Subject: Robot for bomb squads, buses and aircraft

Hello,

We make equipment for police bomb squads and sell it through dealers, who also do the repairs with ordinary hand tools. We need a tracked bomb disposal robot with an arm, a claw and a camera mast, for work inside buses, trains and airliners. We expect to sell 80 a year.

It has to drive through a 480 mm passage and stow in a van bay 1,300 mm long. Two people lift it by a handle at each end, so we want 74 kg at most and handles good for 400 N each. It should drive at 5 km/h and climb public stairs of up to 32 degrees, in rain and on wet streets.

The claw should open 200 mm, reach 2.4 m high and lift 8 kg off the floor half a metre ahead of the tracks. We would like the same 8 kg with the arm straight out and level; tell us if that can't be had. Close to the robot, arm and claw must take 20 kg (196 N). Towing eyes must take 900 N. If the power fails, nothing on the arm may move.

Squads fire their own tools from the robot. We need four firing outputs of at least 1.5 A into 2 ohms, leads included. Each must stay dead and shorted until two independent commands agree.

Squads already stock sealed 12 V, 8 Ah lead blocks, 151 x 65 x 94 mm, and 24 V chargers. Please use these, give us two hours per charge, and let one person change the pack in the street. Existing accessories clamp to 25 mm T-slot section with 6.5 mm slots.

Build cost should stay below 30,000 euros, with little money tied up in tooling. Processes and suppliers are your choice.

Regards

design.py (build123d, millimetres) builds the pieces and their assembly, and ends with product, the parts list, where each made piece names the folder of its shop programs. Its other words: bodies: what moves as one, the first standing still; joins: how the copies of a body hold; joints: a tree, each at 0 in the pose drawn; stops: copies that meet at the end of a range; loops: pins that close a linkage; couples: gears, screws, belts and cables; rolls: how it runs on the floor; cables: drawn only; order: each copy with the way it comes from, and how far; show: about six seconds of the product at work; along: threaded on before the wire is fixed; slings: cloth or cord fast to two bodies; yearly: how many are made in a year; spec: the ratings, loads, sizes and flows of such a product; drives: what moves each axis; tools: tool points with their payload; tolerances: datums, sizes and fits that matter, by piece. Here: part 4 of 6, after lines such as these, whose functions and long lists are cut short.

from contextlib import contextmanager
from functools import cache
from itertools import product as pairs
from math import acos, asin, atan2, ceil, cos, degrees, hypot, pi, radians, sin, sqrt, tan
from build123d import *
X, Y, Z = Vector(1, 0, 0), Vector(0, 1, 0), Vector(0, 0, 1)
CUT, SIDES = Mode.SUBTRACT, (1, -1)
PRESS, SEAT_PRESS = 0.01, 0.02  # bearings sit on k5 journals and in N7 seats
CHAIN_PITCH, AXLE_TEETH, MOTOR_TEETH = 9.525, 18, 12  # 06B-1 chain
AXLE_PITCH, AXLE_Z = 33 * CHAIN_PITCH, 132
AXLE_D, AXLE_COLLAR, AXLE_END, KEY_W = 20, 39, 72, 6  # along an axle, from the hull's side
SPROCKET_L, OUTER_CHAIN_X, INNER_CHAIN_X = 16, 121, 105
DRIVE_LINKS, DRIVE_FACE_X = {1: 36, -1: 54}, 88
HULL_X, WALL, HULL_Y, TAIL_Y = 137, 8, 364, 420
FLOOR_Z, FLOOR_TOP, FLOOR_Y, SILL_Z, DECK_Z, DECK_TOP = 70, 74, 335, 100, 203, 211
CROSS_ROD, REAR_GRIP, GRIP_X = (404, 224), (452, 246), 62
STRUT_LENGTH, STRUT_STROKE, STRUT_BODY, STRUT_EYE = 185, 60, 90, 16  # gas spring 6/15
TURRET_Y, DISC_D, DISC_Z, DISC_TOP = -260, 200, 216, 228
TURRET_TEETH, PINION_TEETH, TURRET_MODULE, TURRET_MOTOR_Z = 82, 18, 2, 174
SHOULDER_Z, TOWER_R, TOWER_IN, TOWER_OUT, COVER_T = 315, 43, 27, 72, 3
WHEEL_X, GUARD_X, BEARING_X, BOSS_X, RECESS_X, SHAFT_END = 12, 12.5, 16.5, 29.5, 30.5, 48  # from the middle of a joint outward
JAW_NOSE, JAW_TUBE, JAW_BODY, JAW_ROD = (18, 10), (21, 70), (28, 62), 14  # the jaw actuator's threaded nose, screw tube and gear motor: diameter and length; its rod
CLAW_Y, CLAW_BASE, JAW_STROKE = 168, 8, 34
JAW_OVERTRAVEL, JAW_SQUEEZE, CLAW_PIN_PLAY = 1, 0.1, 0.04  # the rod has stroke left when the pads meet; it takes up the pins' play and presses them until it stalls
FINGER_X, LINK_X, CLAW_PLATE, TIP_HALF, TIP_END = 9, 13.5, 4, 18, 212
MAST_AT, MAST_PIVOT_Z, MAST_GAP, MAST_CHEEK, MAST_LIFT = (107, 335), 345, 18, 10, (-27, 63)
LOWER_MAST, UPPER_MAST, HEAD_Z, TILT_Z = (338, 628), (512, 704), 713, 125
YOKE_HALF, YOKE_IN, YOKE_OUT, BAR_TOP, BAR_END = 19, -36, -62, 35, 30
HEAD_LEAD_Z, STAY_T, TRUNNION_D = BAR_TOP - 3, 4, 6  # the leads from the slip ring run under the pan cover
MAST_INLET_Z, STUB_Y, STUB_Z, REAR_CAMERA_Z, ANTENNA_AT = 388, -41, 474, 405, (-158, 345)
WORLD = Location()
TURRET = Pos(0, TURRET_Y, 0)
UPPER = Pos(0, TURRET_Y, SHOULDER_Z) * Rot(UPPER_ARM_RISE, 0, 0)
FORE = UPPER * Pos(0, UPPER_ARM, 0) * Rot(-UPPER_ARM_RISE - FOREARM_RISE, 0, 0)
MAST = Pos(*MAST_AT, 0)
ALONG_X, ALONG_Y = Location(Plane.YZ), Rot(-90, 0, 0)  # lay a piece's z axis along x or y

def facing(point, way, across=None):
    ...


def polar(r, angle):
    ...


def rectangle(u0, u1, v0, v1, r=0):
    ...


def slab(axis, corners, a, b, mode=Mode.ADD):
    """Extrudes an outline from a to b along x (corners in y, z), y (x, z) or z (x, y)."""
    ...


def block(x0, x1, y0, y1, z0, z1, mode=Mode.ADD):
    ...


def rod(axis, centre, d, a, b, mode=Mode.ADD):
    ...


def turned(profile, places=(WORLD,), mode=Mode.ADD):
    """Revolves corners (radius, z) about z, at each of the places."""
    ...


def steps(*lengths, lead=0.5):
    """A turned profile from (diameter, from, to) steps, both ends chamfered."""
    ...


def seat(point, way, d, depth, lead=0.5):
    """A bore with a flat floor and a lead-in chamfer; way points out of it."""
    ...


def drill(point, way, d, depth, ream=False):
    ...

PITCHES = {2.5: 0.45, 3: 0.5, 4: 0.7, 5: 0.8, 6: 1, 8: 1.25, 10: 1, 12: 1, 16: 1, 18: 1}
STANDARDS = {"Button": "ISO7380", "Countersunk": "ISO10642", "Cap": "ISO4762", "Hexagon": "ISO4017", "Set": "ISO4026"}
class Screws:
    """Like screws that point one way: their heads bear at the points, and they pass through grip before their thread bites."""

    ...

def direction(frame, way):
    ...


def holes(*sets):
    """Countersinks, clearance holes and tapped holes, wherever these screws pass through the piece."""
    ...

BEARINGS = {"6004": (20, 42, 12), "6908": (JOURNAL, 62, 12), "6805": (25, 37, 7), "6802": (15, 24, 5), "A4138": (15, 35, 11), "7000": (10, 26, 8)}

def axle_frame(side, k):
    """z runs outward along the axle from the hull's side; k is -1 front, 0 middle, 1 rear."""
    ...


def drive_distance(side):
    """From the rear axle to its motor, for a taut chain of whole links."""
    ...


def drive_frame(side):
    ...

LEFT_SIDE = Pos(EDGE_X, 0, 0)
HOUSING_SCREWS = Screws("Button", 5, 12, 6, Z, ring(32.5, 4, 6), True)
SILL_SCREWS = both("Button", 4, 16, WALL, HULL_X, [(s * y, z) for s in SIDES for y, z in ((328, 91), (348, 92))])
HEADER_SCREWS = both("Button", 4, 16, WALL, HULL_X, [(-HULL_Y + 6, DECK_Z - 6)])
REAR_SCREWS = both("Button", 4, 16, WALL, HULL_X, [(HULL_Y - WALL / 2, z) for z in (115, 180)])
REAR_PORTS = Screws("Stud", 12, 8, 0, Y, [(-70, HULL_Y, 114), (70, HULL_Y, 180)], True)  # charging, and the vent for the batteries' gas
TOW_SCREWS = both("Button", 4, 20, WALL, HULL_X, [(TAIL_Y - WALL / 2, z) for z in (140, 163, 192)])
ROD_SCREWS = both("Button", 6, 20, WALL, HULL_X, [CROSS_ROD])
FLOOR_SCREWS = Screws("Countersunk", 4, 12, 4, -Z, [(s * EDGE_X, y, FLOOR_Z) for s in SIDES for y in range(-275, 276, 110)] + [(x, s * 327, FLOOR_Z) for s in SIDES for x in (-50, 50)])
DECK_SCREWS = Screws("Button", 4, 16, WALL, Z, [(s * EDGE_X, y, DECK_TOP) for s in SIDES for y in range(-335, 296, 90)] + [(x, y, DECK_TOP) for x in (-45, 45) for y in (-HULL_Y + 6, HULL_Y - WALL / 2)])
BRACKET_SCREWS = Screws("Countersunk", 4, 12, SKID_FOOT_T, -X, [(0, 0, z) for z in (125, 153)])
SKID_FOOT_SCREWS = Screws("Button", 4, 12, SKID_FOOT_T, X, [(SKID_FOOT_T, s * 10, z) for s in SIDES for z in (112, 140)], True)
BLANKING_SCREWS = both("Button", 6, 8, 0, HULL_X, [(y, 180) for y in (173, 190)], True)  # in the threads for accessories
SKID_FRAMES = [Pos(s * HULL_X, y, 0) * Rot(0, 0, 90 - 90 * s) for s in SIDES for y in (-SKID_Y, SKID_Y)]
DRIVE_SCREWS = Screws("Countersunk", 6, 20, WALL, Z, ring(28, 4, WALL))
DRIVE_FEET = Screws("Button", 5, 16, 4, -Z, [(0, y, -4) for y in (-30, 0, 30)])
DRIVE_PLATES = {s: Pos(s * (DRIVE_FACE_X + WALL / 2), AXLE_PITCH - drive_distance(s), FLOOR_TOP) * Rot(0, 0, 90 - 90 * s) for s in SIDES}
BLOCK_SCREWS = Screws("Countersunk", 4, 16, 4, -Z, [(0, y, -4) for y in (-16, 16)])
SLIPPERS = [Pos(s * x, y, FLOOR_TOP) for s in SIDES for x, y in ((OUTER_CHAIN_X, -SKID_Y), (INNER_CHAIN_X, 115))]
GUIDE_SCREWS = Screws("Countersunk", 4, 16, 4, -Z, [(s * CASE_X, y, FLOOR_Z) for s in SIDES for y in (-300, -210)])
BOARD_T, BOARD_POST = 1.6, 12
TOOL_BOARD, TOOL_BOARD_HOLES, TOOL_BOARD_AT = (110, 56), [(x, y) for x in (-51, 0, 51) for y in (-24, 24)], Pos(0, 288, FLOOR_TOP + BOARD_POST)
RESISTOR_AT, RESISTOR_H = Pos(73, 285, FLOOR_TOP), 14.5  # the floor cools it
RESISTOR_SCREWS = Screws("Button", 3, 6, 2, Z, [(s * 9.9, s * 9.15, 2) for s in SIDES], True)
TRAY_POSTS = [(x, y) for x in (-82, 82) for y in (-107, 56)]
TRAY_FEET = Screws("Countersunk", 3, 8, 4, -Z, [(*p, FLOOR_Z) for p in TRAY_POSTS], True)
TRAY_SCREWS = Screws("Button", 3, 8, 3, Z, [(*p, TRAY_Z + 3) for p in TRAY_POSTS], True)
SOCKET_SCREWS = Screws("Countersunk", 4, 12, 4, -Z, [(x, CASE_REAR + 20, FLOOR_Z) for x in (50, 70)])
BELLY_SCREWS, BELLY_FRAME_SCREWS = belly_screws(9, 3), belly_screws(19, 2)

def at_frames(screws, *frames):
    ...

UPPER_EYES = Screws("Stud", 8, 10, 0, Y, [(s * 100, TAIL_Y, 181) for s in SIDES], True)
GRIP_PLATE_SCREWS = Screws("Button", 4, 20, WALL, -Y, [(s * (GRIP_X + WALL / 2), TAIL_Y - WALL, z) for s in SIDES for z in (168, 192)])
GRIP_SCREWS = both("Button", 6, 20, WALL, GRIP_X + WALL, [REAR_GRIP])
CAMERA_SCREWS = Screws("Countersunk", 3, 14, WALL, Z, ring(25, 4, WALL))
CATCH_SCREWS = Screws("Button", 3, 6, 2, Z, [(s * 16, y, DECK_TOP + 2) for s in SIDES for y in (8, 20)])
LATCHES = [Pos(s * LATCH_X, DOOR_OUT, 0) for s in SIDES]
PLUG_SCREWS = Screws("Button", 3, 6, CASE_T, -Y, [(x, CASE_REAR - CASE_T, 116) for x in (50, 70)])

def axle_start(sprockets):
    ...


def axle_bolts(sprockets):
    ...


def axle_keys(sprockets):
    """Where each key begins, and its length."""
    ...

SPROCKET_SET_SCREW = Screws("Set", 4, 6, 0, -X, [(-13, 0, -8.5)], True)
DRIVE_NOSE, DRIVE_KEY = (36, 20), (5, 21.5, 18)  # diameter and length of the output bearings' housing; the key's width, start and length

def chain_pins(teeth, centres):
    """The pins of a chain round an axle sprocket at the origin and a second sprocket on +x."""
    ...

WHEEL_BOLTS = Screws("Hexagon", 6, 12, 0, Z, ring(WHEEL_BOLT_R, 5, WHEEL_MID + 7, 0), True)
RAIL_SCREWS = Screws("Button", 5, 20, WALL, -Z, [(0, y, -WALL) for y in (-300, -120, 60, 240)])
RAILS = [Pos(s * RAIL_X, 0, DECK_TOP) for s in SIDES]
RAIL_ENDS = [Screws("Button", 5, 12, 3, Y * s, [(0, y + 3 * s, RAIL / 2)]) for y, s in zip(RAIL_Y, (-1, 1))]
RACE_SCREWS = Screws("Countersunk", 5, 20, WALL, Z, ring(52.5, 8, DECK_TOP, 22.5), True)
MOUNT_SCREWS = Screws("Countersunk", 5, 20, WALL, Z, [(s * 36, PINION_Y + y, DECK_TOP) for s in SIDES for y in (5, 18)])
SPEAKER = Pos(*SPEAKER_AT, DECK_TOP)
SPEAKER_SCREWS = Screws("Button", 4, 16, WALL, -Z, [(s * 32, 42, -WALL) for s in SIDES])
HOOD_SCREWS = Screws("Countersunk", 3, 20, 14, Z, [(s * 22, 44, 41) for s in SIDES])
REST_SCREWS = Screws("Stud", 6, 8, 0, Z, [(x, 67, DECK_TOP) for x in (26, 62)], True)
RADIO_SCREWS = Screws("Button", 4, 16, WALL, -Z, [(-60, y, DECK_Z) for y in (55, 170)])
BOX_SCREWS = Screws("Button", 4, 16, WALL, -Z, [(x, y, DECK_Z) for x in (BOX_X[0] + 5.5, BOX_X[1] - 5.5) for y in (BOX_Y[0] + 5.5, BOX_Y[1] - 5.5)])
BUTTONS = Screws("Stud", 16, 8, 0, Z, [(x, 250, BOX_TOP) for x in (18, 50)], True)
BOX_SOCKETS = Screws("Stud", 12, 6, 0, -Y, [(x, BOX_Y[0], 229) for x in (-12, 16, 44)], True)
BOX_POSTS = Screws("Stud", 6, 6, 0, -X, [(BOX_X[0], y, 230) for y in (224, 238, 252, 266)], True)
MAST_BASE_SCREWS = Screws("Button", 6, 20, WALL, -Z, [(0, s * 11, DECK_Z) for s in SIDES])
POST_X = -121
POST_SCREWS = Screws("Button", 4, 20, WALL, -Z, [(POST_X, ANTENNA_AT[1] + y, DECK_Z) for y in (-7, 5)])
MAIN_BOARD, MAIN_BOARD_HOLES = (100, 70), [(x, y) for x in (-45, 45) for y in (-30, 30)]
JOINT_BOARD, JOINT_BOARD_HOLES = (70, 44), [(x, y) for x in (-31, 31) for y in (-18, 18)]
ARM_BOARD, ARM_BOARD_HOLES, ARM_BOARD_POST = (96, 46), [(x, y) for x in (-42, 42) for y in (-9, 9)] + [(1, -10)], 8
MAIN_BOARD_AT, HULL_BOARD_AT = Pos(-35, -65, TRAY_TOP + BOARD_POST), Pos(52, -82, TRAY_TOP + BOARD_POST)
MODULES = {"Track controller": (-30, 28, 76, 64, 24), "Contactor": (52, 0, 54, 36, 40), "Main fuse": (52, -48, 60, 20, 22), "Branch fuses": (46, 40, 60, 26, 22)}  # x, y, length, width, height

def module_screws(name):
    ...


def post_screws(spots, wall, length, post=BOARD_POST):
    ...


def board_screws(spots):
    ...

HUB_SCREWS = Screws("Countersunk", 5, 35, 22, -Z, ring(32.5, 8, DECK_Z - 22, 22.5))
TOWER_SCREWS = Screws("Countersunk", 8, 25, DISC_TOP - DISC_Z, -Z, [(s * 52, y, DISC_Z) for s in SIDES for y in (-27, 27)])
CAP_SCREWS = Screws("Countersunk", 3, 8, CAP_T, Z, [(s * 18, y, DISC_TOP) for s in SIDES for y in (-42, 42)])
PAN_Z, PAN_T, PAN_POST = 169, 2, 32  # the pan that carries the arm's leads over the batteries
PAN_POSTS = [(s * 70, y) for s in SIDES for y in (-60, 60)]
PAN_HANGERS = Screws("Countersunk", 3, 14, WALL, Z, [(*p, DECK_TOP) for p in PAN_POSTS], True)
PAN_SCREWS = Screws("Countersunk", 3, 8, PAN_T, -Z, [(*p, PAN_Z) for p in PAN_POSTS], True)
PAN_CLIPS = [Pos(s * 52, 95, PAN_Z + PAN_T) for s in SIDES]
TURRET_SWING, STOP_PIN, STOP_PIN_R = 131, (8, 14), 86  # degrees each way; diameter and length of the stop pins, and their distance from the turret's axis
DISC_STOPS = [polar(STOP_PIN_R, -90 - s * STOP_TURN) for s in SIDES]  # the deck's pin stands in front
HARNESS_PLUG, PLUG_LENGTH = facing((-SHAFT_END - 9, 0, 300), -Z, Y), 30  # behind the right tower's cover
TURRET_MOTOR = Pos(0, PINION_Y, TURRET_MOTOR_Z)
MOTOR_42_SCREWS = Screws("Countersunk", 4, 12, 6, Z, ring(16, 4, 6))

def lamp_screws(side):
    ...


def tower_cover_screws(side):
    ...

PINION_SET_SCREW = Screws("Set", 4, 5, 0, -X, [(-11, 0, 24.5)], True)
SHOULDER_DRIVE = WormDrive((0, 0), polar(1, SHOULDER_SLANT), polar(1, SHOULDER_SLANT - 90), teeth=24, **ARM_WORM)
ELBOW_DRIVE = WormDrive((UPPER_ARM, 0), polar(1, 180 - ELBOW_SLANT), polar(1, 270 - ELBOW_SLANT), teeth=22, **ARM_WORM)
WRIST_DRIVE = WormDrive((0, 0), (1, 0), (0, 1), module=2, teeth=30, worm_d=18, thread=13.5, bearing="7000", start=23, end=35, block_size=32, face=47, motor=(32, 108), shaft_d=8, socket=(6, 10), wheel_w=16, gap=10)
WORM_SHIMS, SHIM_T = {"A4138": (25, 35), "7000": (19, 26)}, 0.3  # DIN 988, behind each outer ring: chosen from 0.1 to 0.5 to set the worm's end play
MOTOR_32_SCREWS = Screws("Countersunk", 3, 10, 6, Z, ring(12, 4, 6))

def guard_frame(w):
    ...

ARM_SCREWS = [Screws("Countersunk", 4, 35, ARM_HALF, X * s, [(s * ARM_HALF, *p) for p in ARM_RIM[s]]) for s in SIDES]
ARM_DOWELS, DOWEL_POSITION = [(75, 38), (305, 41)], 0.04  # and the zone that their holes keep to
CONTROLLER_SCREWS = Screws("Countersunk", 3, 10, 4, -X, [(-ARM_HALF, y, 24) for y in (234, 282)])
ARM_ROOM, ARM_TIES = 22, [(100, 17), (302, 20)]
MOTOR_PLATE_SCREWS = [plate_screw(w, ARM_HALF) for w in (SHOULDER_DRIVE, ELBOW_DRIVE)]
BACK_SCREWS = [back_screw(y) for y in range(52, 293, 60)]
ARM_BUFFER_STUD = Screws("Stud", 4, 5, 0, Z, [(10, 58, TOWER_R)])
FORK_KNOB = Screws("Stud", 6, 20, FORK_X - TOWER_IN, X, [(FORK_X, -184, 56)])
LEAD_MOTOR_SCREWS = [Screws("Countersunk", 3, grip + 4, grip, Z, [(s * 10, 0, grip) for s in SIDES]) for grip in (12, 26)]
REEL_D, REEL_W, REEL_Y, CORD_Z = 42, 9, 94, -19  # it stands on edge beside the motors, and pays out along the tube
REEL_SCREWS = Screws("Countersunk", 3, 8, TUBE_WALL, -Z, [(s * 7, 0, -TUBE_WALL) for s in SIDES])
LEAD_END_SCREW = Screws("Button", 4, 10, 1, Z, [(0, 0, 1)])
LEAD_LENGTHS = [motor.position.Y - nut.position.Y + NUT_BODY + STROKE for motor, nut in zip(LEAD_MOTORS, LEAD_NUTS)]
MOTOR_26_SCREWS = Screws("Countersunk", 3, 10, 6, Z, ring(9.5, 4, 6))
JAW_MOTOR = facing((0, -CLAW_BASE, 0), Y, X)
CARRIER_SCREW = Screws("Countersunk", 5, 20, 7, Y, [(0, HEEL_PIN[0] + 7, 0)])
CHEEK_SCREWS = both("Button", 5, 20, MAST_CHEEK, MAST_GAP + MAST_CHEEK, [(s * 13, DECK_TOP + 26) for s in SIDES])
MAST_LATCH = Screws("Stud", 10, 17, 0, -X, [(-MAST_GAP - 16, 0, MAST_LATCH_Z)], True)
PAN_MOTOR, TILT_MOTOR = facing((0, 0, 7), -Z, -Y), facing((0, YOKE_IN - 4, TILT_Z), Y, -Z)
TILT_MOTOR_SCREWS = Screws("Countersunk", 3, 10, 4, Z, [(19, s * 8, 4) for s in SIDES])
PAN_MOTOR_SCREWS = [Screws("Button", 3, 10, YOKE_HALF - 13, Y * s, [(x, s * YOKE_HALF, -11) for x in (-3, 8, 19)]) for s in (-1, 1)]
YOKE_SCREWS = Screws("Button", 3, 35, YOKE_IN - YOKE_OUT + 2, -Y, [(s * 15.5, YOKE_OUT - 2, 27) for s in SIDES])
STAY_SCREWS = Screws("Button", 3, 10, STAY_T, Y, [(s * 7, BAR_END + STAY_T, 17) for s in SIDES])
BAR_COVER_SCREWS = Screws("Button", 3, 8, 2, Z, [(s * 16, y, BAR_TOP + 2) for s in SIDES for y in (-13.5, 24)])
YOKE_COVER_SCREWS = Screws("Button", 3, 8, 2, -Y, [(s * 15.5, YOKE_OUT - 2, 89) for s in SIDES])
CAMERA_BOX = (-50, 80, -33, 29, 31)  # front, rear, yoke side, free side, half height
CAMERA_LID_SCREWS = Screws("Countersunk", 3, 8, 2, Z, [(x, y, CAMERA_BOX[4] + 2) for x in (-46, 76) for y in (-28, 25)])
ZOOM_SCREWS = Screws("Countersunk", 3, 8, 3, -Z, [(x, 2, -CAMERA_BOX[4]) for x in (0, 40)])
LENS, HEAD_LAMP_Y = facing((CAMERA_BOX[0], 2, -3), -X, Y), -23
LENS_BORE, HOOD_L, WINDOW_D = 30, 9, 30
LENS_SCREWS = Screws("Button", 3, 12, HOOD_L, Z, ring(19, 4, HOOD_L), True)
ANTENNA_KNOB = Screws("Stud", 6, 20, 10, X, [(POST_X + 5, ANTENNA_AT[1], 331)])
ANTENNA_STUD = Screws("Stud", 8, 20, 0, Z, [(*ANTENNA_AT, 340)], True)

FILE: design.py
@cache
def make_pan_bar():
    with BuildPart() as bar:
        block(-YOKE_HALF, YOKE_HALF, YOKE_IN, BAR_END, 0, BAR_TOP)
        slab("z", rectangle(-13.2, 13, -26, 14, 3.2), 7, BAR_TOP, CUT)
        block(-10.5, 10.5, YOKE_IN, -20, 7, BAR_TOP, CUT)
        block(-3.5, 3.5, 10, BAR_END, HEAD_LEAD_Z - 3, BAR_TOP, CUT)
        rod("z", (0, 0), 20, 0, 7, CUT)
        seat((0, 0, 0), -Z, 24 - SEAT_PRESS, 5, 0.3)
        holes(YOKE_SCREWS, STAY_SCREWS, BAR_COVER_SCREWS, *(s.seen_from(PAN_MOTOR.inverse()) for s in PAN_MOTOR_SCREWS))
    return bar.part


@cache
def make_yoke_stay():
    with BuildPart() as stay:
        slab("y", [(-13, 0), (13, 0), (13, TILT_Z + 13, 13), (-13, TILT_Z + 13, 13)], BAR_END, BAR_END + STAY_T)
        drill((0, BAR_END + STAY_T, TILT_Z), Y, TRUNNION_D + 0.05, STAY_T + 1, ream=True)
        drill((0, BAR_END + STAY_T, HEAD_LEAD_Z), Y, 5, STAY_T + 1)
        holes(STAY_SCREWS)
    return stay.part


@cache
def make_tilt_trunnion():
    """The camera's lead is potted in it, and so leaves along the tilt axis."""
    head = BAR_END + STAY_T + 0.3
    with BuildPart() as trunnion:
        turned(steps((TRUNNION_D, CAMERA_BOX[3] - 3, head), (11, head, head + 4), lead=0.4))
        drill((0, 0, head + 4), Z, 3, 14)
    return trunnion.part


@cache
def make_pan_cover():
    with BuildPart() as cover:
        block(-YOKE_HALF, YOKE_HALF, YOKE_IN, BAR_END, BAR_TOP, BAR_TOP + 2)
        drill((0, 0, BAR_TOP + 2), Z, 4.1, 3)
        holes(BAR_COVER_SCREWS)
    return cover.part


YOKE_OUTLINE = [(-YOKE_HALF, 0), (YOKE_HALF, 0), (YOKE_HALF, TILT_Z + YOKE_HALF, YOKE_HALF), (-YOKE_HALF, TILT_Z + YOKE_HALF, YOKE_HALF)]


@cache
def make_yoke():
    with BuildPart() as yoke:
        slab("y", YOKE_OUTLINE, YOKE_OUT, YOKE_IN)
        slab("y", [(-15.5, TILT_Z - 30, 3.2), (15.5, TILT_Z - 30, 3.2), (15.5, TILT_Z + 15.5, 15.5), (-15.5, TILT_Z + 15.5, 15.5)], YOKE_OUT, YOKE_IN - 4, CUT)
        slab("y", rectangle(-12, 12, 6, TILT_Z - 20, 3.2), YOKE_OUT, YOKE_IN - 4, CUT)
        drill((0, YOKE_IN, TILT_Z), Y, 9, 5)
        slab("y", rectangle(-10.5, 10.5, 7.5, BAR_TOP - 0.5, 3.2), YOKE_OUT, YOKE_IN, CUT)
        holes(YOKE_SCREWS, YOKE_COVER_SCREWS, *at_frames(TILT_MOTOR_SCREWS, TILT_MOTOR))
    return yoke.part


@cache
def make_yoke_cover():
    with BuildPart() as cover:
        slab("y", YOKE_OUTLINE, YOKE_OUT - 2, YOKE_OUT)
        holes(YOKE_COVER_SCREWS, YOKE_SCREWS)
    return cover.part


@cache
def make_camera_housing():
    front, rear, near, far, half = CAMERA_BOX
    with BuildPart() as housing:
        slab("z", rectangle(front, rear, near, far, 2), -half, half)
        slab("z", [(front + 3, near + 9, 6.5), (rear - 3, near + 9, 6.5), (rear - 3, far - 3, 10), (front + 3, far - 3, 10)], 3 - half, half, CUT)
        drill((front, HEAD_LAMP_Y + 0.5, 15), -X, 3, 11)
        rod("x", (2, -3), LENS_BORE, front, front + 14, CUT)
        drill((0, near, 0), -Y, 8.02, 12, ream=True)
        drill((0, near, 0), -Y, TRUNNION_D + 0.05, far - near + 1, ream=True)
        holes(CAMERA_LID_SCREWS, ZOOM_SCREWS, *at_frames(LENS_SCREWS, LENS), Screws("Set", 4, 24, 0, -Z, [(0, -27.5, -half)], True))
    return housing.part


@cache
def make_camera_lid():
    with BuildPart() as lid:
        slab("z", rectangle(*CAMERA_BOX[:4], 2), CAMERA_BOX[4], CAMERA_BOX[4] + 2)
        holes(CAMERA_LID_SCREWS)
    return lid.part


@cache
def make_zoom_camera():
    with BuildPart() as camera:
        block(-24, 62, -20, 24, 3 - CAMERA_BOX[4], 22)
        rod("x", (2, -3), 32, -44, -24)
        holes(ZOOM_SCREWS)
    return camera.part


@cache
def make_lens_hood():
    with BuildPart() as hood:
        turned(steps((LENS_BORE - 0.1, -3, 0), (44.5, 0, HOOD_L), lead=0.3))
        rod("z", (0, 0), WINDOW_D - 4, -3, HOOD_L, CUT)
        seat((0, 0, HOOD_L), Z, WINDOW_D + 0.5, 6)
        holes(LENS_SCREWS)
    return hood.part


@cache
def make_window():
    with BuildPart() as pane:
        rod("z", (0, 0), WINDOW_D, 3, 5)
    return pane.part


@cache
def make_antenna_post():
    with BuildPart() as post:
        slab("x", [(ANTENNA_AT[1] - 13, DECK_TOP), (ANTENNA_AT[1] + 11, DECK_TOP), (ANTENNA_AT[1] + 11, 343, 10), (ANTENNA_AT[1] - 13, 343, 10)], POST_X - 5, POST_X + 5)
        holes(POST_SCREWS, ANTENNA_KNOB)
    return post.part


@cache
def make_antenna_arm():
    with BuildPart() as arm:
        slab("z", [(POST_X - 5, ANTENNA_AT[1] - 12), (POST_X - 5, ANTENNA_AT[1] + 12), (ANTENNA_AT[0] - 12, ANTENNA_AT[1] + 12, 12), (ANTENNA_AT[0] - 12, ANTENNA_AT[1] - 12, 12)], 320, 340)
        holes(ANTENNA_KNOB, ANTENNA_STUD)
    return arm.part


@cache
def make_antenna():
    with BuildPart() as antenna:
        turned([(0, -20), (4, -20), (4, 0), (10, 0), (10, 62), (17, 62), (17, 72), (12, 72), (12, 235, 3), (0, 235)])
    return antenna.part


# ================================================================ where the copies stand, and the order in which they go in
PIECES, PLACES, BODIES, JOINS, ORDER, JOINTS, COUPLES, LOOPS, DRIVES = {}, {}, {"hull": []}, [], [], [], [], [], []
OPEN_GROUPS = [ORDER]
ALUMINIUM, ACETAL, STEEL, BLACK = "aluminium 6061-T6", "acetal (POM)", "alloy steel 42CrMo4", "#26262b anodised aluminium"


def made(*names, material=ALUMINIUM, finish=BLACK, **more):
    for name in names:
        PIECES[name] = {"folder": name.lower().replace(" ", "_"), "material": material, "finish": finish, **more}


def bought(name, what, material=None, finish=None, grams=None, threads=None):
    entry = {"bought": what, "material": material, "finish": finish, "grams": grams, "threads": threads}
    PIECES[name] = {k: v for k, v in entry.items() if v}


def stud(d, length, pitch=None):
    return [{"male": True, "d": d, "pitch": pitch or PITCHES[d], "from": [0, 0, 0], "to": [0, 0, -length]}]


def copy(name, body, *places):
    """Stands copies of a piece on a body, and gives their names."""
    names = [f"{name}-{len(PLACES.get(name, [])) + k + 1}" for k in range(len(places))]
    PLACES.setdefault(name, []).extend(places)
    BODIES.setdefault(body, []).extend(names)
    return names


def step(copies, way=None, frame=WORLD, travel=60, **more):
    OPEN_GROUPS[-1].append({"put": copies, **({"from": direction(frame, way), "travel": travel} if way is not None else {}), **more})
    return copies[0]


def put(name, body, frame=WORLD, way=None, travel=60, **more):
    """One copy in one step; way is the side that it comes from, in the piece's own coordinates."""
    return step(copy(name, body, frame), way, frame, travel, **more)


def fit(name, screws, body, frame=WORLD, turn=WORLD):
    copies = copy(name, body, *(place * turn for place in screws.places(frame)))
    step(copies, screws.way, frame, screws.length + 25)
    return copies


def screw(body, frame, *sets):
    """Screws that bite in metal go in with medium thread locker, which also seals their holes."""
    for s in sets:
        bought(s.name, f"{STANDARDS[s.kind]} M{s.d}x{s.length}", finish="stainless steel")
        first = step(copy(s.name, body, *s.places(frame)), s.way, frame, s.length + 1)
    return first


@contextmanager
def group(name, way=None, frame=WORLD, travel=80, **more):
    """What is built aside, and then goes in as one."""
    OPEN_GROUPS.append([])
    yield
    built = OPEN_GROUPS.pop()
    OPEN_GROUPS[-1].append({"group": name, "steps": built})
    step(["@" + name], way, frame, travel, **more)


def join(a, b, how="press"):
    JOINS.append([a, b, how])


def joint(name, on, frame, axis=Z, span=None, kind="hinge", **more):
    JOINTS.append({"name": name, "type": kind, "on": on, "moves": name, "at": frame.position, "axis": direction(frame, axis), **({"range": span} if span else {}), **more})


def bearing(size, frame, way, inner_body, outer_body):
    bore, outside, width = BEARINGS[size]
    what = {"A4138": "taper roller bearing A4059/A4138, 15 x 35 x 11", "7000": "angular contact ball bearing 7000, 10 x 26 x 8", "6908": "ball bearing 6908-2RS, 40 x 62 x 12"}.get(size, f"BEARING {size}")
    for part in ("inner", "outer"):
        bought(f"Bearing {size} {part}", what, "bearing steel 100Cr6", "steel")
    rings = copy(f"Bearing {size} inner", inner_body, frame) + copy(f"Bearing {size} outer", outer_body, frame)
    step(rings, way, frame, 90)
    return rings


def dowel(d, length, body, frame, way=Z):
    bought(f"Pin {d}x{length}", f"ISO2338 {d}x{length}", finish="stainless steel")
    return put(f"Pin {d}x{length}", body, frame * Pos(0, 0, -length / 2), way, length + 20)


def key(width, length, body, frame, shaft_d, start):
    bought(f"Key {width}x{length}", f"parallel key DIN 6885 A {width} x {width} x {length}", "steel C45", "steel")
    return put(f"Key {width}x{length}", body, frame * Pos(shaft_d / 2 - width / 2 - 0.5, 0, start), X, 12)


def unit(frame, *parts, way=None, travel=60):
    """The parts of one bought unit, as (piece, body) or (piece, body, place)."""
    copies = [copy(name, body, frame * place[0] if place else frame)[0] for name, body, *place in parts]
    step(copies, way, frame, travel)
    return copies


def grommet(hole, wall, body, frame, piece):
    name = f"Grommet {hole}x{wall}"
    bought(name, f"sealing grommet IP67 for a {hole} mm hole in a {wall} mm wall", "rubber EPDM", "black rubber", hole / 20)
    join(put(name, body, frame, Z, 10), piece)


def cable_tie(body, frame, piece):
    """Holds the harness, so that its plugs take no pull as a joint turns."""
    join(put("Cable tie", body, frame, Z, 40), piece, "glue")


def fit_board(name, body, frame, spots, post=BOARD_POST):
    """A board on its standoffs."""
    put(name, body, frame)
    step(copy(f"Standoff {post}", body, *(frame * Pos(*p, -post) for p in spots)), -Z, frame, 20)
    screw(body, frame, board_screws(spots))


def motor(name, what, grams, screws, shaft_grams=20):
    bought(name, what, "steel", "dark grey steel", grams, screws.threads())
    bought(name + " shaft", what, "steel C45", "steel", shaft_grams)


made("Side plate", "Floor", "Belly hatch", "Sill", "Header", "Rear plate", "Tow plate", "Cross rod", "Rear grip", "Grip plate", "Skid bracket", "Skid foot", "Door", "Front handle", "Axle housing", "Drive plate", "Bar plate", "Bar block",
     "Bar side", "Deck", "Speaker base", "Speaker hood", "Connector box", "Disc", "Disc cap", "Left tower", "Right tower", "Tower cover", "Upper arm left", "Upper arm right", "Left fork", "Right fork", "Fork block",
     "Left fork cover", "Right fork cover", "Channel lid", "Hatch", "Chain arm", "Hand cover", "Claw base", "Jaw carrier", "Finger", "Claw link", "Claw camera lid", "Mast base", "Inner cheek", "Outer cheek", "Mast foot", "Mast collar", "Stub bracket", "Rear camera bracket",
     "Rear camera housing", "Pan spindle", "Lens hood", "Antenna post", "Antenna arm", "Roller axle", "Catch bracket")
made("Skid", "Adapter", "Saddle", "Collar", "Outer tube", "Middle tube", "Inner tube", "End cap", "Wrist left", "Wrist right", "Hand housing", "Roll housing", "Claw camera box", "Lower mast", "Upper mast",
     "Pan bar", "Pan cover", "Yoke", "Yoke cover", "Yoke stay", "Camera housing", "Camera lid", finish="#3a3a42 anodised aluminium")
made("Rail", "Tray", "Turret motor mount", "Arm worm block", "Wrist worm block", "Arm motor plate", "Wrist motor plate", "Roll motor plate", "Slip ring holder", "Bulkhead", "Axle spacer", "Case corner", "Belly frame", finish="aluminium")
made("Fingertip", finish="#d9a520 anodised aluminium")
made("Battery case", "Cable pan", "Shoulder guard", "Elbow guard", material="aluminium 5052-H32", finish="aluminium")
made("Case guide", "Right case guide", "Chain slipper", "Rail cap", "Outer guide", "Middle guide", "Middle plug", "Inner plug", material=ACETAL, finish="black plastic")
made("Roller", material=ACETAL, finish="light grey plastic")
made("Tilt trunnion", material="stainless steel 303", finish="stainless steel")
made("Axle", "Front axle", "Turret gear", "Turret pinion", "Arm worm", "Wrist worm", "Joint shaft", "Wrist shaft", "Wheel spacer", "Wrist spacer", "Roll spindle", material=STEEL, finish="blackened steel")
made("Roll pinion", "Roll gear", material="case-hardening steel 16MnCr5", finish="blackened steel")
made("Track", material="rubber NR", finish="#38383a rubber")
made("Grip pad", material="rubber NBR", finish="black rubber")
made("Tower gasket", material="rubber EPDM", finish="black rubber")
made("Door gasket", "Belly gasket", "Saddle gasket", material="foam", finish="black foam")
made("Track guide", material="PA6-GF30", finish="black plastic")
made("Main board", "Joint board", "Tool board", "Arm board", material="FR4", finish="green")

motor("Drive motor", "planetary gear motor 76 mm, 24 V 400 W, 18:1, 214 rpm, 15.5 N m, 45 N m peak, output bearings for 3 kN, with spring brake 2 N m and encoder", 3200, DRIVE_SCREWS, 55)
motor("Turret motor", "planetary gear motor 42 mm, 24 V 40 W, 236:1, 16 rpm, 12 N m, 18 N m peak, with spring brake 0.1 N m and multi-turn absolute encoder", 720, MOTOR_42_SCREWS)
motor("Arm motor", "brushless planetary gear motor 42 mm, 24 V 130 W, 156:1, 35 rpm, 25 N m, 29 N m peak, hardened hexagon shaft 10, with spring brake 0.4 N m and multi-turn absolute encoder", 1000, MOTOR_42_SCREWS)
motor("Wrist motor", "planetary gear motor 32 mm, 24 V 50 W, 86:1, 80 rpm, 4.5 N m, 5.5 N m peak, hardened hexagon shaft 6, with spring brake 0.1 N m and multi-turn absolute encoder", 460, MOTOR_32_SCREWS, 6)
motor("Roll motor", "planetary gear motor 26 mm, 24 V 20 W, 231:1, 26 rpm, 6 N m, 8.4 N m peak, hardened hexagon shaft 7, with spring brake 0.05 N m and multi-turn absolute encoder", 300, MOTOR_26_SCREWS, 6)
motor("Head motor", "worm gear motor 24 V 3 W, 10 rpm, 1 N m, hollow shaft 8 mm, with absolute encoder", 150, TILT_MOTOR_SCREWS, 10)
PIECES["Head motor"]["threads"] += [thread for row in PAN_MOTOR_SCREWS for thread in row.threads()]
LEAD_DRIVE = "lead screw gear motor 28 mm, 24 V 30 W, 300 rpm, Tr10x2 with flange nut, 800 N, self-locking, with multi-turn absolute encoder"
JAW_ACTUATOR = f"electric linear actuator 28 mm, 24 V 30 W, stroke {JAW_STROKE + JAW_OVERTRAVEL}, 1600 N, 2600 N at stall, 5.6 mm/s, hard chromed rod {JAW_ROD}, nose M18 x 1, self-locking, with absolute encoder"
for name, w, grams in (("Shoulder wheel", SHOULDER_DRIVE, 470), ("Elbow wheel", ELBOW_DRIVE, 350), ("Wrist wheel", WRIST_DRIVE, 275)):
    bought(name, f"throated worm wheel, module {w.module}, {w.teeth} teeth, {w.wheel_w} wide, for a single right-hand start of {w.worm_d}, aluminium bronze CuAl10Fe5Ni5, square bore", None, "bronze", grams)
bought("Lead motor", LEAD_DRIVE, "steel", "dark grey steel", 190, LEAD_MOTOR_SCREWS[0].threads())
for name, length in zip(("First lead screw", "Second lead screw"), LEAD_LENGTHS):
    bought(name, LEAD_DRIVE, "stainless steel 303", "steel", 245, LEAD_END_SCREW.seen_from(Pos(0, 0, -length)).threads())
bought("Lead nut", LEAD_DRIVE, "phosphor bronze", "bronze", 13)
bought("Stop washer", "large washer DIN 9021 M4", "stainless steel 304", "stainless steel")
bought("Cord reel", f"spring cord reel {REEL_D} x {REEL_W}, 0.5 m of 6-core cord, 2 A", "PA6", "black plastic", 22, REEL_SCREWS.threads())
bought("Jaw actuator", JAW_ACTUATOR, "steel", "dark grey steel", 320, stud(*JAW_NOSE))
bought("Jaw rod", JAW_ACTUATOR, "hardened shaft steel", "steel", 80, CARRIER_SCREW.seen_from(JAW_MOTOR).threads())
bought("Jaw bush", "wrapped composite bush 14 x 16 x 15", "steel", "bronze", 5)
bought("Circlip", "shaft circlip DIN 471 25 x 1.2, groove 23.9 x 1.3", "spring steel", "blackened steel", 2)
PIECES["Circlip"]["flexible"] = True
bought("Axle sprocket", "sprocket 06B-1, 18 teeth, hub 43 faced to 16, bore 20, keyway 6", "steel C45", "steel")
bought("Motor sprocket", "sprocket 06B-1, 12 teeth, bore 14, keyway 5", "steel C45", "steel", None, SPROCKET_SET_SCREW.threads())
bought("Link chain", "roller chain 06B-1, simplex, 84 pitches", "steel", "grey steel", 330)
for side, name in ((1, "Left"), (-1, "Right")):
    bought(f"{name} drive chain", f"roller chain 06B-1, simplex, {DRIVE_LINKS[side]} pitches", "steel", "grey steel", 4 * DRIVE_LINKS[side])
bought("Axle seal", "rotary shaft seal 25 x 42 x 7, type A", "rubber NBR", "black rubber", 12)
bought("Turret seal", "rotary shaft seal 75 x 90 x 8, type A", "rubber NBR", "black rubber", 30)
bought("Axle washer", "large washer DIN 440 M8", "stainless steel 304", "stainless steel")
bought("Wrist washer", "large washer DIN 9021 M8", "stainless steel 304", "stainless steel")
bought("Roller washer", "large washer DIN 9021 M5", "stainless steel 304", "stainless steel")
bought("Friction washer", "NYLON M8", finish="white plastic")
bought("Lock nut", "ISO7040 M8", finish="stainless steel")
for name, tread in (("", "ribbed"), ("Rear ", "lugged")):
    what = f"wheel 229 x 58 with {tread} solid tyre, bore 20, keyway 6"
    bought(f"{name}wheel hub".capitalize(), what, "PA6-GF30", "#1e1e20 plastic", 620, WHEEL_BOLTS.threads())
    bought(f"{tread} tyre".capitalize(), what, "rubber NR", "#55595e rubber", 750)
bought("Guide rivet", "large flange blind rivet 4.8 x 12", "stainless steel 304", "stainless steel", 2)
PIECES["Guide rivet"]["set"] = True
bought("Track cord", "endless polyester cord belt 66 x 1, 2000 long, 200 N/mm, dipped and punched", "PET", "black plastic", 130)
bought("Lamp sleeve", "silicone sleeve 3 x 1.6, 10 long", "silicone rubber", "black rubber", 0.1)
bought("Lead clip", "self-adhesive flat cable clip 10 x 2.6", "PA6", "black plastic", 1)
bought("Harness plug", "sealed latching plug and socket IP67, 2 x 20 A and 10 signal pins, on a self-adhesive mount", "PA6", "black plastic", 14)
bought("Harness seal", "split sealing insert 18 x 5, for four leads of 2.2", "rubber EPDM", "black rubber", 1.5)
bought("Cable tie", "cable tie 3.6 on a self-adhesive stand-off mount", "PA6", "black plastic", 1)
bought("Battery", "sealed high-rate lead-acid battery 12 V 8 Ah, 151 x 65 x 94, 98 over its F2 terminals", "ABS", "dark grey plastic", 2600)
bought("Pack fuse", "in-line MIDI fuse 70 A, 32 V, sleeved, with 6 mm2 leads", "PA6", "black plastic", 12)
bought("Pole lug", "fully insulated flat receptacle 6.3 x 0.8 for 6 mm2", "brass C260", "yellow plastic", 2)
bought("Battery plug", "blind-mate power plug, 2 x 80 A and 6 signal pins", "PA6", "red plastic", 25, PLUG_SCREWS.threads())
bought("Battery socket", "blind-mate power socket with floating contacts, 2 x 80 A and 6 signal pins", "PA6", "red plastic", 50, SOCKET_SCREWS.threads())
for name in ("Latch", "Latch hook"):
    bought(name, "toggle latch 90 x 42, corner type, stainless, 1000 N", "stainless steel 304", "stainless steel", 45)
bought("Latch catch", "toggle catch plate 42 x 22, stainless", "stainless steel 304", "stainless steel", 15)
bought("Eye bolt", "eye bolt M8 x 10, stainless A2", "stainless steel 304", "stainless steel", 45, stud(8, 10))
bought("Long eye bolt", "eye bolt M8 x 16, stainless A2", "stainless steel 304", "stainless steel", 48, stud(8, 16))
CAMERA_UNIT = "sealed drive camera 12 V 3 W with infrared ring"
bought("Drive camera", CAMERA_UNIT, "aluminium 6061-T6", "black plastic", 70, CAMERA_SCREWS.threads())
bought("Infrared ring", CAMERA_UNIT, "PC", "light grey plastic", 2)
bought("Claw camera", "sealed bullet camera 12 V 1 W with LEDs, M16 x 1", "aluminium 6061-T6", "black plastic", 25, stud(16, 8))
bought("Zoom camera", "block camera 30x zoom, 12 V 4 W", "ABS", "dark grey plastic", 240, ZOOM_SCREWS.threads())
bought("Window", f"glass disc {WINDOW_D} x 2", "glass", "clear", 4)
bought("Lamp bar", "LED bar 24 V 3 W", "aluminium 6061-T6", "black plastic", 14)
bought("Lamp lenses", "LED bar 24 V 3 W", "PC", "white plastic", 2)
bought("Head lamp", "self-adhesive LED strip 12 V 2 W", "PC", "white plastic", 3)
GAS_SPRING = f"gas spring with eyes 6/15, stroke {STRUT_STROKE}, length {STRUT_LENGTH}, 400 N"
bought("Strut cylinder", GAS_SPRING, "steel", "black paint", 90)
bought("Strut rod", GAS_SPRING, "steel", "blackened steel", 20)
bought("Strut spacer", "aluminium spacer 6.2 x 10 x 8.8", ALUMINIUM, "aluminium")
bought("Speaker", "weatherproof speaker 50 mm, 8 ohm 5 W, with electret microphone", "steel", "black paint", 60)
bought("Deck buffer", "rubber buffer 32 x 39, stud M6", "rubber NR", "black rubber", 35, stud(6, 8))
bought("Arm buffer", "rubber buffer 16 x 10, stud M4", "rubber NR", "black rubber", 4, stud(4, ARM_BUFFER_STUD.length))
bought("Radio", "sealed radio modem with two-way audio and video transmitter, 900 MHz and 2.4 GHz, 24 V 10 W", "aluminium 6061-T6", "#3a3a42 paint", 380, RADIO_SCREWS.threads())
bought("Power switch", "latching push switch with lamp, 24 V 5 A, M16 x 1", "stainless steel 304", "stainless steel", 25, stud(16, 8))
bought("Stop button", "latching stop button, normally closed, 24 V 3 A, M16 x 1", "stainless steel 304", "stainless steel", 25, stud(16, 8))
bought("Connector", "circular connector M12 x 1, 17 pins, with keyed plug", "PA6", "black plastic", 25, stud(12, 6))
bought("Antenna connector", "coaxial bulkhead connector 50 ohm, M12 x 1, with sleeved plug", "brass C360", "black plastic", 25, stud(12, 6))
bought("Angle connector", "circular connector M12 x 1, 12 pins, with keyed angle plug", "zinc", "grey steel", 30, stud(12, 8))
bought("Red post", "insulated binding post 24 V 10 A, M6, red", "PA6", "red plastic", 8, stud(6, 6))
bought("Black post", "insulated binding post 24 V 10 A, M6, black", "PA6", "black plastic", 8, stud(6, 6))
bought("Track controller", "motor controller 24 V, 2 x 25 A, 2 x 50 A peak, with brake outputs", "aluminium 6061-T6", "blue paint", 110)
bought("Arm controller", "brushless motor controller 24 V, 2 x 7.5 A, 15 A peak, with absolute encoder inputs and brake outputs", "aluminium 6061-T6", "blue paint", 70, CONTROLLER_SCREWS.threads())
bought("Firing resistor", "aluminium-housed wire-wound resistor 10 ohm, 25 W, 125 W for 5 s", "aluminium 6061-T6", "aluminium", 14)
bought("Contactor", "contactor 24 V 100 A", "PA6", "black plastic", 160)
bought("Branch fuses", "fuse holder with four blade fuses, 5 A, 5 A, 10 A and 15 A, 32 V", "PA6", "black plastic", 35)
bought("Charge socket", "sealed panel socket M12 x 1, 2 pins, 24 V 5 A, with cap", "PA6", "black plastic", 12, stud(12, 8))
bought("Vent plug", "membrane vent plug M12 x 1, IP67", "PA6", "black plastic", 4, stud(12, 8))
bought("Main fuse", "fuse holder with 60 A fuse, 32 V", "PA6", "black plastic", 40)

for length in (ARM_BOARD_POST, 10, BOARD_POST, 2 * FINGER_X, PAN_POST):
    bought(f"Standoff {length}", f"hexagon standoff M3 x {length}", "stainless steel 303", "stainless steel", None, [{"male": False, "d": 3, "pitch": 0.5, "from": [0, 0, 0], "to": [0, 0, length]}])
for size, w in (("Arm", SHOULDER_DRIVE), ("Wrist", WRIST_DRIVE)):
    bought(f"{size} worm shim", "shim ring DIN 988, {} x {} x {}".format(*WORM_SHIMS[w.bearing], SHIM_T), "steel", "steel")
SLEWING_RING = "crossed roller slewing ring bearing, bore 55, outside 120, 15 wide, inner ring with through holes, outer ring tapped M5"
bought("Turret race outer", SLEWING_RING, "bearing steel 100Cr6", "steel", 620, RACE_SCREWS.threads())
bought("Turret race inner", SLEWING_RING, "bearing steel 100Cr6", "steel", 340)
bought("Cable chain", "cable chain 30 x 15, bend radius 28, with end brackets", "PA6", "#3c4046 plastic", 260)
for part in ("stator", "rotor"):
    bought(f"Roll slip ring {part}", "capsule slip ring 12.5 mm, 6 rings, 2 A", "PA6", "black plastic", 3 if part == "stator" else 0.5)
    bought(f"Pan slip ring {part}", "capsule slip ring 12.5 mm, 18 rings, 2 A", "PA6", "black plastic", 4)
for name, d, length in (("Clamp knob", 6, 12), ("Antenna knob", 6, 20)):
    bought(name, f"star knob 32 with stud M{d} x {length}", "PA6", "black plastic", 12 + length // 2, stud(d, length))
bought("Fork knob", "knurled thumb screw DIN 464 M6 x 20", "stainless steel 303", "stainless steel", 28, stud(6, FORK_KNOB.length))
bought("Ferrite", "clip-on ferrite sleeve 14 x 30, for 4 mm cable", "PA6", "black plastic", 12)
PLUNGER = "index plunger M10x1, pin 5, travel 5, no rest position"
bought("Plunger body", PLUNGER, "stainless steel 303", "stainless steel", 10, stud(10, MAST_LATCH.length))
bought("Plunger pin", PLUNGER, "steel", "black plastic", 10)
bought("Thin nut", "ISO4035 M10x1", finish="stainless steel")
bought("Stub antenna", "stub antenna 2.4 GHz with plug, M12 x 1", "ABS", "#2c3238 plastic", 70, stud(12, 8))
bought("Antenna", "rod antenna 900 MHz, stud M8", "ABS", "black plastic", 140, stud(8, 20))

# ---------------------------------------------------------------- hull and track drives
put("Floor", "hull")
put("Belly frame", "hull", WORLD, Z)
screw("hull", WORLD, BELLY_FRAME_SCREWS)
step(copy("Side plate", "hull", LEFT_SIDE, LEFT_SIDE.inverse()), Z)
step(copy("Sill", "hull", WORLD, Rot(0, 0, 180)), Z, travel=140)
screw("hull", WORLD, FLOOR_SCREWS, *SILL_SCREWS)
for name, screws in (("Rear plate", REAR_SCREWS), ("Header", HEADER_SCREWS)):
    put(name, "hull", WORLD, Z, 120)
    screw("hull", WORLD, *screws)
for frame in SLIPPERS:
    put("Chain slipper", "hull", frame, Z, 140)
    screw("hull", frame, BLOCK_SCREWS)
for k, frame in enumerate(SKID_FRAMES, 1):
    with group(f"skid bracket {k}", X, frame):
        put("Skid foot", "hull", frame)
        put("Skid bracket", "hull", frame, X)
        screw("hull", frame, BRACKET_SCREWS)
    screw("hull", frame, SKID_FOOT_SCREWS)
screw("hull", WORLD, *BLANKING_SCREWS)
with group("tool board", Z, travel=140):
    fit_board("Tool board", "hull", TOOL_BOARD_AT, TOOL_BOARD_HOLES)
screw("hull", TOOL_BOARD_AT, post_screws(TOOL_BOARD_HOLES, 4, 10))
put("Firing resistor", "hull", RESISTOR_AT, Z, 140)
screw("hull", RESISTOR_AT, RESISTOR_SCREWS)

WHEEL_TURNS, WHEELS, DRIVE_MOTORS = {-1: 180, 0: 140, 1: 160}, [], {}
for side, hand in ((1, "left"), (-1, "right")):
    sprockets = {}
    for k, where in ((1, "rear"), (0, "middle"), (-1, "front")):
        body, frame, count = f"{hand} {where} wheel", axle_frame(side, k), 1 if k < 0 else 2
        turning = frame * Rot(0, 0, WHEEL_TURNS[k])
        with group(f"{hand} {where} hub", Z, frame):
            housing = put("Axle housing", "hull", frame)
            races = [bearing("6004", frame * Pos(0, 0, -WALL), -Z, body, "hull")]
            put("Axle spacer", body, frame * Pos(0, 0, 4), Z)
            races.append(bearing("6004", frame * Pos(0, 0, 15), Z, body, "hull"))
            join(put("Axle seal", "hull", frame * Pos(0, 0, 29), Z), housing)
            shaft = put("Front axle" if k < 0 else "Axle", body, turning, Z, 90)
            for start, length in axle_keys(count):
                key(KEY_W, length, body, turning, AXLE_D, start)
            for inner, outer in races:
                join(inner, shaft), join(outer, housing)
        screw("hull", frame, HOUSING_SCREWS)
        sprockets[k] = [put("Axle sprocket", body, turning * Pos(0, 0, x - HULL_X), -Z, 45) for x in (OUTER_CHAIN_X, INNER_CHAIN_X)[:count]]
        put("Axle washer", body, frame * Pos(0, 0, axle_start(count) - 3), -Z, 20)
        join(screw(body, frame, axle_bolts(count)[1]), shaft, "glue")  # thread locker
        joint(body, "hull", frame, Z * side)
        WHEELS.append((body, frame, turning, k, shaft))
    frame, centres, rotor = drive_frame(side), drive_distance(side), f"{hand} drive"
    pin = min(chain_pins(MOTOR_TEETH, centres), key=lambda p: -p.X) - Vector(centres, 0)
    turning = frame * Rot(0, 0, degrees(atan2(-pin.X, -side * pin.Y)))
    with group(f"{hand} motor", Z, travel=140):
        DRIVE_MOTORS[side] = unit(frame, ("Drive motor", "hull"), ("Drive motor shaft", rotor, frame.inverse() * turning))
        put("Drive plate", "hull", DRIVE_PLATES[side], X)
        screw("hull", frame, DRIVE_SCREWS)
        key(DRIVE_KEY[0], DRIVE_KEY[2], rotor, turning, 14, DRIVE_KEY[1])
        small = put("Motor sprocket", rotor, turning * Pos(0, 0, OUTER_CHAIN_X - DRIVE_FACE_X), Z, 30)
        screw(rotor, turning * Pos(0, 0, OUTER_CHAIN_X - DRIVE_FACE_X), SPROCKET_SET_SCREW)
    screw("hull", DRIVE_PLATES[side], DRIVE_FEET)
    joint(rotor, "hull", frame, Z * side)
    runs = [(f"{hand} drive chain".capitalize(), OUTER_CHAIN_X, 1, rotor, "rear", small, sprockets[1][0]), ("Link chain", INNER_CHAIN_X, 1, f"{hand} middle wheel", "rear", sprockets[0][1], sprockets[1][1]),
            ("Link chain", OUTER_CHAIN_X, 0, f"{hand} front wheel", "middle", sprockets[-1][0], sprockets[0][0])]
    for name, x, k, follower, where, small, large in runs:
        chain = put(name, "hull", facing((side * x, k * AXLE_PITCH, AXLE_Z), -X, -Y), in_place="opened")
        COUPLES.append({"follows": follower, "drive": f"{hand} {where} wheel", "between": [small, large], "belt": chain})
    DRIVES.append({"joint": f"{hand} rear wheel", "by": DRIVE_MOTORS[side], "rated": 22, "peak": 55, "speed": 855, "brake": True})

for name, side in (("Case guide", 1), ("Right case guide", -1)):
    put(name, "hull", path=[(-30 * side, 0, 0), (-30 * side, 20, 0), (-30 * side, 20, 140)])
put("Battery socket", "hull", WORLD, Z, 140)
screw("hull", WORLD, GUIDE_SCREWS, SOCKET_SCREWS)
with group("belly hatch", -Z, travel=70):
    hatch = put("Belly hatch", "hull")
    join(put("Belly gasket", "hull", WORLD, Z), hatch, "glue")
    step(copy("Standoff 10", "hull", *(Pos(*p, FLOOR_TOP) for p in TRAY_POSTS)), Z)
    screw("hull", WORLD, TRAY_FEET)
    with group("electronics", Z):
        put("Tray", "hull")
        for name in MODULES:
            put(name, "hull", WORLD, Z)
            screw("hull", WORLD, module_screws(name))
        for name, frame, spots in (("Main board", MAIN_BOARD_AT, MAIN_BOARD_HOLES), ("Joint board", HULL_BOARD_AT, JOINT_BOARD_HOLES)):
            with group("hull " + name.lower(), Z):
                fit_board(name, "hull", frame, spots)
            screw("hull", frame, post_screws(spots, 3, 8))
    screw("hull", WORLD, TRAY_SCREWS)
screw("hull", WORLD, BELLY_SCREWS)
for name, place in zip(("Charge socket", "Vent plug"), REAR_PORTS.places()):
    put(name, "hull", place, Z, 20)
with group("tow plate", Y):
    put("Tow plate", "hull")
    step(copy("Grip plate", "hull", *(Pos(s * (GRIP_X + WALL / 2), 0, 0) for s in SIDES)), Y)
    screw("hull", WORLD, GRIP_PLATE_SCREWS)
    put("Rear grip", "hull", Pos(0, *REAR_GRIP) * ALONG_X, X)
    screw("hull", WORLD, *GRIP_SCREWS)
    fit("Eye bolt", UPPER_EYES, "hull")
screw("hull", WORLD, *TOW_SCREWS)
put("Cross rod", "hull", Pos(0, *CROSS_ROD) * ALONG_X, Y)
screw("hull", WORLD, *ROD_SCREWS)


# ---------------------------------------------------------------- turret and upper arm
def worm_set(name, w, link, carrier, wheel_frame, size, screws):
    """Builds a worm with its bearings and motor; it is turned so that its groove takes the wheel's nearest tooth."""
    frame, rotor = link * w.frame, name + " worm"
    along, out = direction(frame, Z), direction(frame, -X)
    tooth = max((direction(wheel_frame, (*polar(1, k * 360 / w.teeth), 0)) for k in range(w.teeth)), key=out.dot)
    turning = frame * Rot(0, 0, -360 * asin(tooth.dot(along)) * w.module * w.teeth / 2 / w.lead)
    face = w.mount
    shaft = put(f"{size} worm", rotor, turning)
    for end in (WORLD, Rot(180, 0, 0)):
        inner, outer = bearing(w.bearing, frame * end * Pos(0, 0, w.start), Z, rotor, carrier)
        put(f"{size} worm shim", carrier, frame * end * Pos(0, 0, w.start + BEARINGS[w.bearing][2]), Z, 40)
        join(inner, shaft), join(outer, put(f"{size} worm block", carrier, frame * end, Z, 40))
    with group(name + " motor", Z, frame, 40):
        drive = unit(WORLD, (f"{size} motor", carrier, frame * face), (f"{size} motor shaft", rotor, turning * face))
        put(f"{size} motor plate", carrier, frame * face, Z, 40)
        screw(carrier, frame * face, screws)
    joint(rotor, carrier, frame)
    return shaft, drive, X.cross(out).dot(along)


def arm_joint(name, w, carrier, link, wheel_body, wheel_frame, size, sense, shaft_name, size_of_bearing, screws):
    """One worm drive with its wheel and shaft, laid into the right half of its link."""
    spacer, gap = ("Wheel spacer", BEARING_X) if size == "Arm" else ("Wrist spacer", w.gap)
    with group(name + " drive", X, link):
        with group(name + " worm set"):
            shaft, drive, hand = worm_set(name, w, link, carrier, wheel_frame, size, screws)
        with group(name + " shaft", (0, -w.out.X, -w.out.Y), link):
            axis = put(shaft_name, wheel_body, wheel_frame)
            wheel = put(f"{name} wheel".capitalize(), wheel_body, wheel_frame, Z)
            join(wheel, axis)
            put(spacer, wheel_body, wheel_frame, Z)
            guards = [put(f"{name} guard".capitalize(), carrier, link * guard_frame(w), -X)] if size == "Arm" else []
            races = [bearing(size_of_bearing, wheel_frame * end * Pos(0, 0, gap), Z, wheel_body, carrier) for end in (WORLD, Rot(180, 0, 0))]
            for inner, _ in races:
                join(inner, axis)
    for guard in guards:
        join(guard, "Upper arm right-1", "glue")
    COUPLES.append({"follows": name + " worm", "drive": name, "ratio": round(-w.teeth * sense * hand), "between": [shaft, wheel]})
    return drive, [outer for _, outer in races], axis


def half_of(name, body, frame, way, races):
    half = put(name, body, frame, way)
    for race in races:
        join(race, half)
    return half


with group("deck", Z, travel=160):
    deck = put("Deck", "hull")
    deck_stop = dowel(*STOP_PIN, "hull", TURRET * Pos(0, -STOP_PIN_R, DECK_TOP - 2.5))
    join(deck_stop, deck)
    join(put("Turret seal", "hull", TURRET * Pos(0, 0, DECK_Z), Z), deck)
    unit(TURRET, ("Turret race outer", "hull"), ("Turret race inner", "turret"), way=-Z)
    screw("hull", TURRET, RACE_SCREWS)
    for frame in RAILS:
        put("Rail", "hull", frame, Z)
        screw("hull", frame, RAIL_SCREWS)
        for end in RAIL_ENDS:
            put("Rail cap", "hull", frame * facing(end.points[0], end.way, X), Z, 20)
            screw("hull", frame, end)
    CATCHES = []
    for frame in LATCHES:
        CATCHES.append(put("Latch catch", "hull", frame, -Y))
        screw("hull", frame, CATCH_SCREWS)
    pod = put("Speaker base", "hull", SPEAKER, Z)
    screw("hull", SPEAKER, SPEAKER_SCREWS)
    join(put("Speaker", "hull", SPEAKER * Pos(0, -6, 0), Z), pod, "glue")
    put("Speaker hood", "hull", SPEAKER, Z)
    screw("hull", SPEAKER, HOOD_SCREWS)
    fit("Deck buffer", REST_SCREWS, "hull")
    put("Radio", "hull", WORLD, Z)
    screw("hull", WORLD, RADIO_SCREWS)
    with group("connector box", Z):
        put("Connector box", "hull")
        fittings = ("Antenna connector", "Connector", "Connector", "Power switch", "Stop button", "Black post", "Red post", "Red post", "Black post")
        for name, place in zip(fittings, BOX_SOCKETS.places() + BUTTONS.places() + BOX_POSTS.places()):
            put(name, "hull", place, Z)
    screw("hull", WORLD, BOX_SCREWS)
    put("Mast base", "hull", MAST, Z)
    screw("hull", MAST, MAST_BASE_SCREWS)
    cheek = put("Inner cheek", "hull", MAST * Pos(-MAST_GAP - MAST_CHEEK / 2, 0, 0), Z, 170)
    screw("hull", MAST, CHEEK_SCREWS[1])
    put("Antenna post", "hull", WORLD, Z)
    screw("hull", WORLD, POST_SCREWS)
    step(copy(f"Standoff {PAN_POST}", "hull", *(TURRET * Pos(*p, PAN_Z + PAN_T) for p in PAN_POSTS)), -Z)
    screw("hull", TURRET, PAN_HANGERS)
    with group("turret", Z):
        with group("upper arm"):
            right = put("Upper arm right", "shoulder", UPPER)
            SHOULDER_MOTOR, shoulder_races, shoulder_shaft = arm_joint("shoulder", SHOULDER_DRIVE, "shoulder", UPPER, "turret", TURRET * facing((0, 0, SHOULDER_Z), X, Z), "Arm", -1, "Joint shaft", "6908", MOTOR_42_SCREWS)
            ELBOW_MOTOR, elbow_races, elbow_shaft = arm_joint("elbow", ELBOW_DRIVE, "shoulder", UPPER, "elbow", FORE * facing((0, 0, 0), X, -Z), "Arm", -1, "Joint shaft", "6908", MOTOR_42_SCREWS)
            join(shoulder_races[1], right), join(elbow_races[1], right)
            put("Arm controller", "shoulder", UPPER, X)
            for spot in ARM_TIES:
                cable_tie("shoulder", UPPER * facing((-ARM_ROOM, *spot), X, Z), right)
            screw("shoulder", UPPER, *MOTOR_PLATE_SCREWS, CONTROLLER_SCREWS)
            for spot in ARM_DOWELS:
                join(dowel(4, 16, "shoulder", UPPER * Pos(0, *spot) * ALONG_X), right)
            join(half_of("Upper arm left", "shoulder", UPPER, X, (shoulder_races[0], elbow_races[0])), right, "glue")  # closed on flange sealant
            screw("shoulder", UPPER, *ARM_SCREWS, *BACK_SCREWS)
            fit("Arm buffer", ARM_BUFFER_STUD, "shoulder", UPPER)
            join(put("Harness seal", "elbow", FORE * facing((-21, 0, 0), -X, Y), Z, 35), elbow_shaft)  # the arm, the towers and the hull are one dry room
        for side, name in ((1, "Left tower"), (-1, "Right tower")):
            tower_half = put(name, "turret", TURRET, X * side)
            join(tower_half, shoulder_shaft)
            if side < 0:
                join(put("Harness plug", "turret", TURRET * HARNESS_PLUG, -Y, 40), tower_half, "glue")
            lamp = TURRET * Pos(side * 33, -TOWER_R, 0)
            bar, lenses = unit(lamp, ("Lamp bar", "turret"), ("Lamp lenses", "turret", Pos(0, 0, 292.5)), way=-Y)
            join(bar, lenses, "glue")  # bonded on, as sold
            join(bar, tower_half, "glue")  # bedded in sealant round its lead
            screw("turret", TURRET, lamp_screws(side))
            for name in ("Tower gasket", "Tower cover"):
                put(name, "turret", TURRET * Rot(0, 0, 90 - 90 * side), X)
            screw("turret", TURRET, tower_cover_screws(side))
        with group("disc", -Z):
            put("Disc", "turret", TURRET)
            disc_stops = [dowel(*STOP_PIN, "turret", TURRET * Pos(*spot, DISC_Z + 2.5), -Z) for spot in DISC_STOPS]
            for stop in disc_stops:
                join(stop, "Disc-1")
            put("Disc cap", "turret", TURRET, Z)
            screw("turret", TURRET, CAP_SCREWS)
        screw("turret", TURRET, TOWER_SCREWS)
        for a, b in (("Disc cap-1", "Disc-1"), *pairs(("Left tower-1", "Right tower-1"), ("Disc-1", "Disc cap-1"))):
            join(a, b, "glue")  # bedded in the hull's non-setting sealant
    gear = put("Turret gear", "turret", TURRET, -Z)
    screw("turret", TURRET, HUB_SCREWS)
    with group("turret drive", Y, travel=40):
        turning = Rot(0, 0, 180 / PINION_TEETH)
        TURRET_DRIVE = unit(TURRET_MOTOR, ("Turret motor", "hull"), ("Turret motor shaft", "turret pinion", turning))
        put("Turret motor mount", "hull", TURRET_MOTOR, Z)
        screw("hull", TURRET_MOTOR, MOTOR_42_SCREWS)
        key(4, 16, "turret pinion", TURRET_MOTOR * turning, 12, 8)
        pinion = put("Turret pinion", "turret pinion", TURRET_MOTOR * turning, Z)
        screw("turret pinion", TURRET_MOTOR * turning, PINION_SET_SCREW)
    screw("hull", WORLD, MOUNT_SCREWS)
    with group("cable pan", -Z):
        pan = put("Cable pan", "hull", TURRET)
        for place in PAN_CLIPS:
            join(put("Lead clip", "hull", TURRET * place, Z, 20), pan, "glue")
    screw("hull", TURRET, PAN_SCREWS)
screw("hull", WORLD, DECK_SCREWS)
SEAMS = {"Side plate": ("Floor", "Deck", "Sill", "Header", "Rear plate"), "Floor": ("Sill", "Belly frame"), "Deck": ("Header", "Rear plate", "Connector box", "Speaker base", "Radio", "Rail", "Mast base", "Antenna post")}
for plate, others in SEAMS.items():
    for other in others:
        for a, b in pairs(range(len(PLACES[plate])), range(len(PLACES[other]))):
            join(f"{plate}-{a + 1}", f"{other}-{b + 1}", "glue")
join("Rear plate-1", "Sill-1", "glue")
for fitting, per_side in (("Axle housing", 3), ("Skid foot", 2)):
    for k in range(2 * per_side):
        join(f"{fitting}-{k + 1}", f"Side plate-{k // per_side + 1}", "glue")
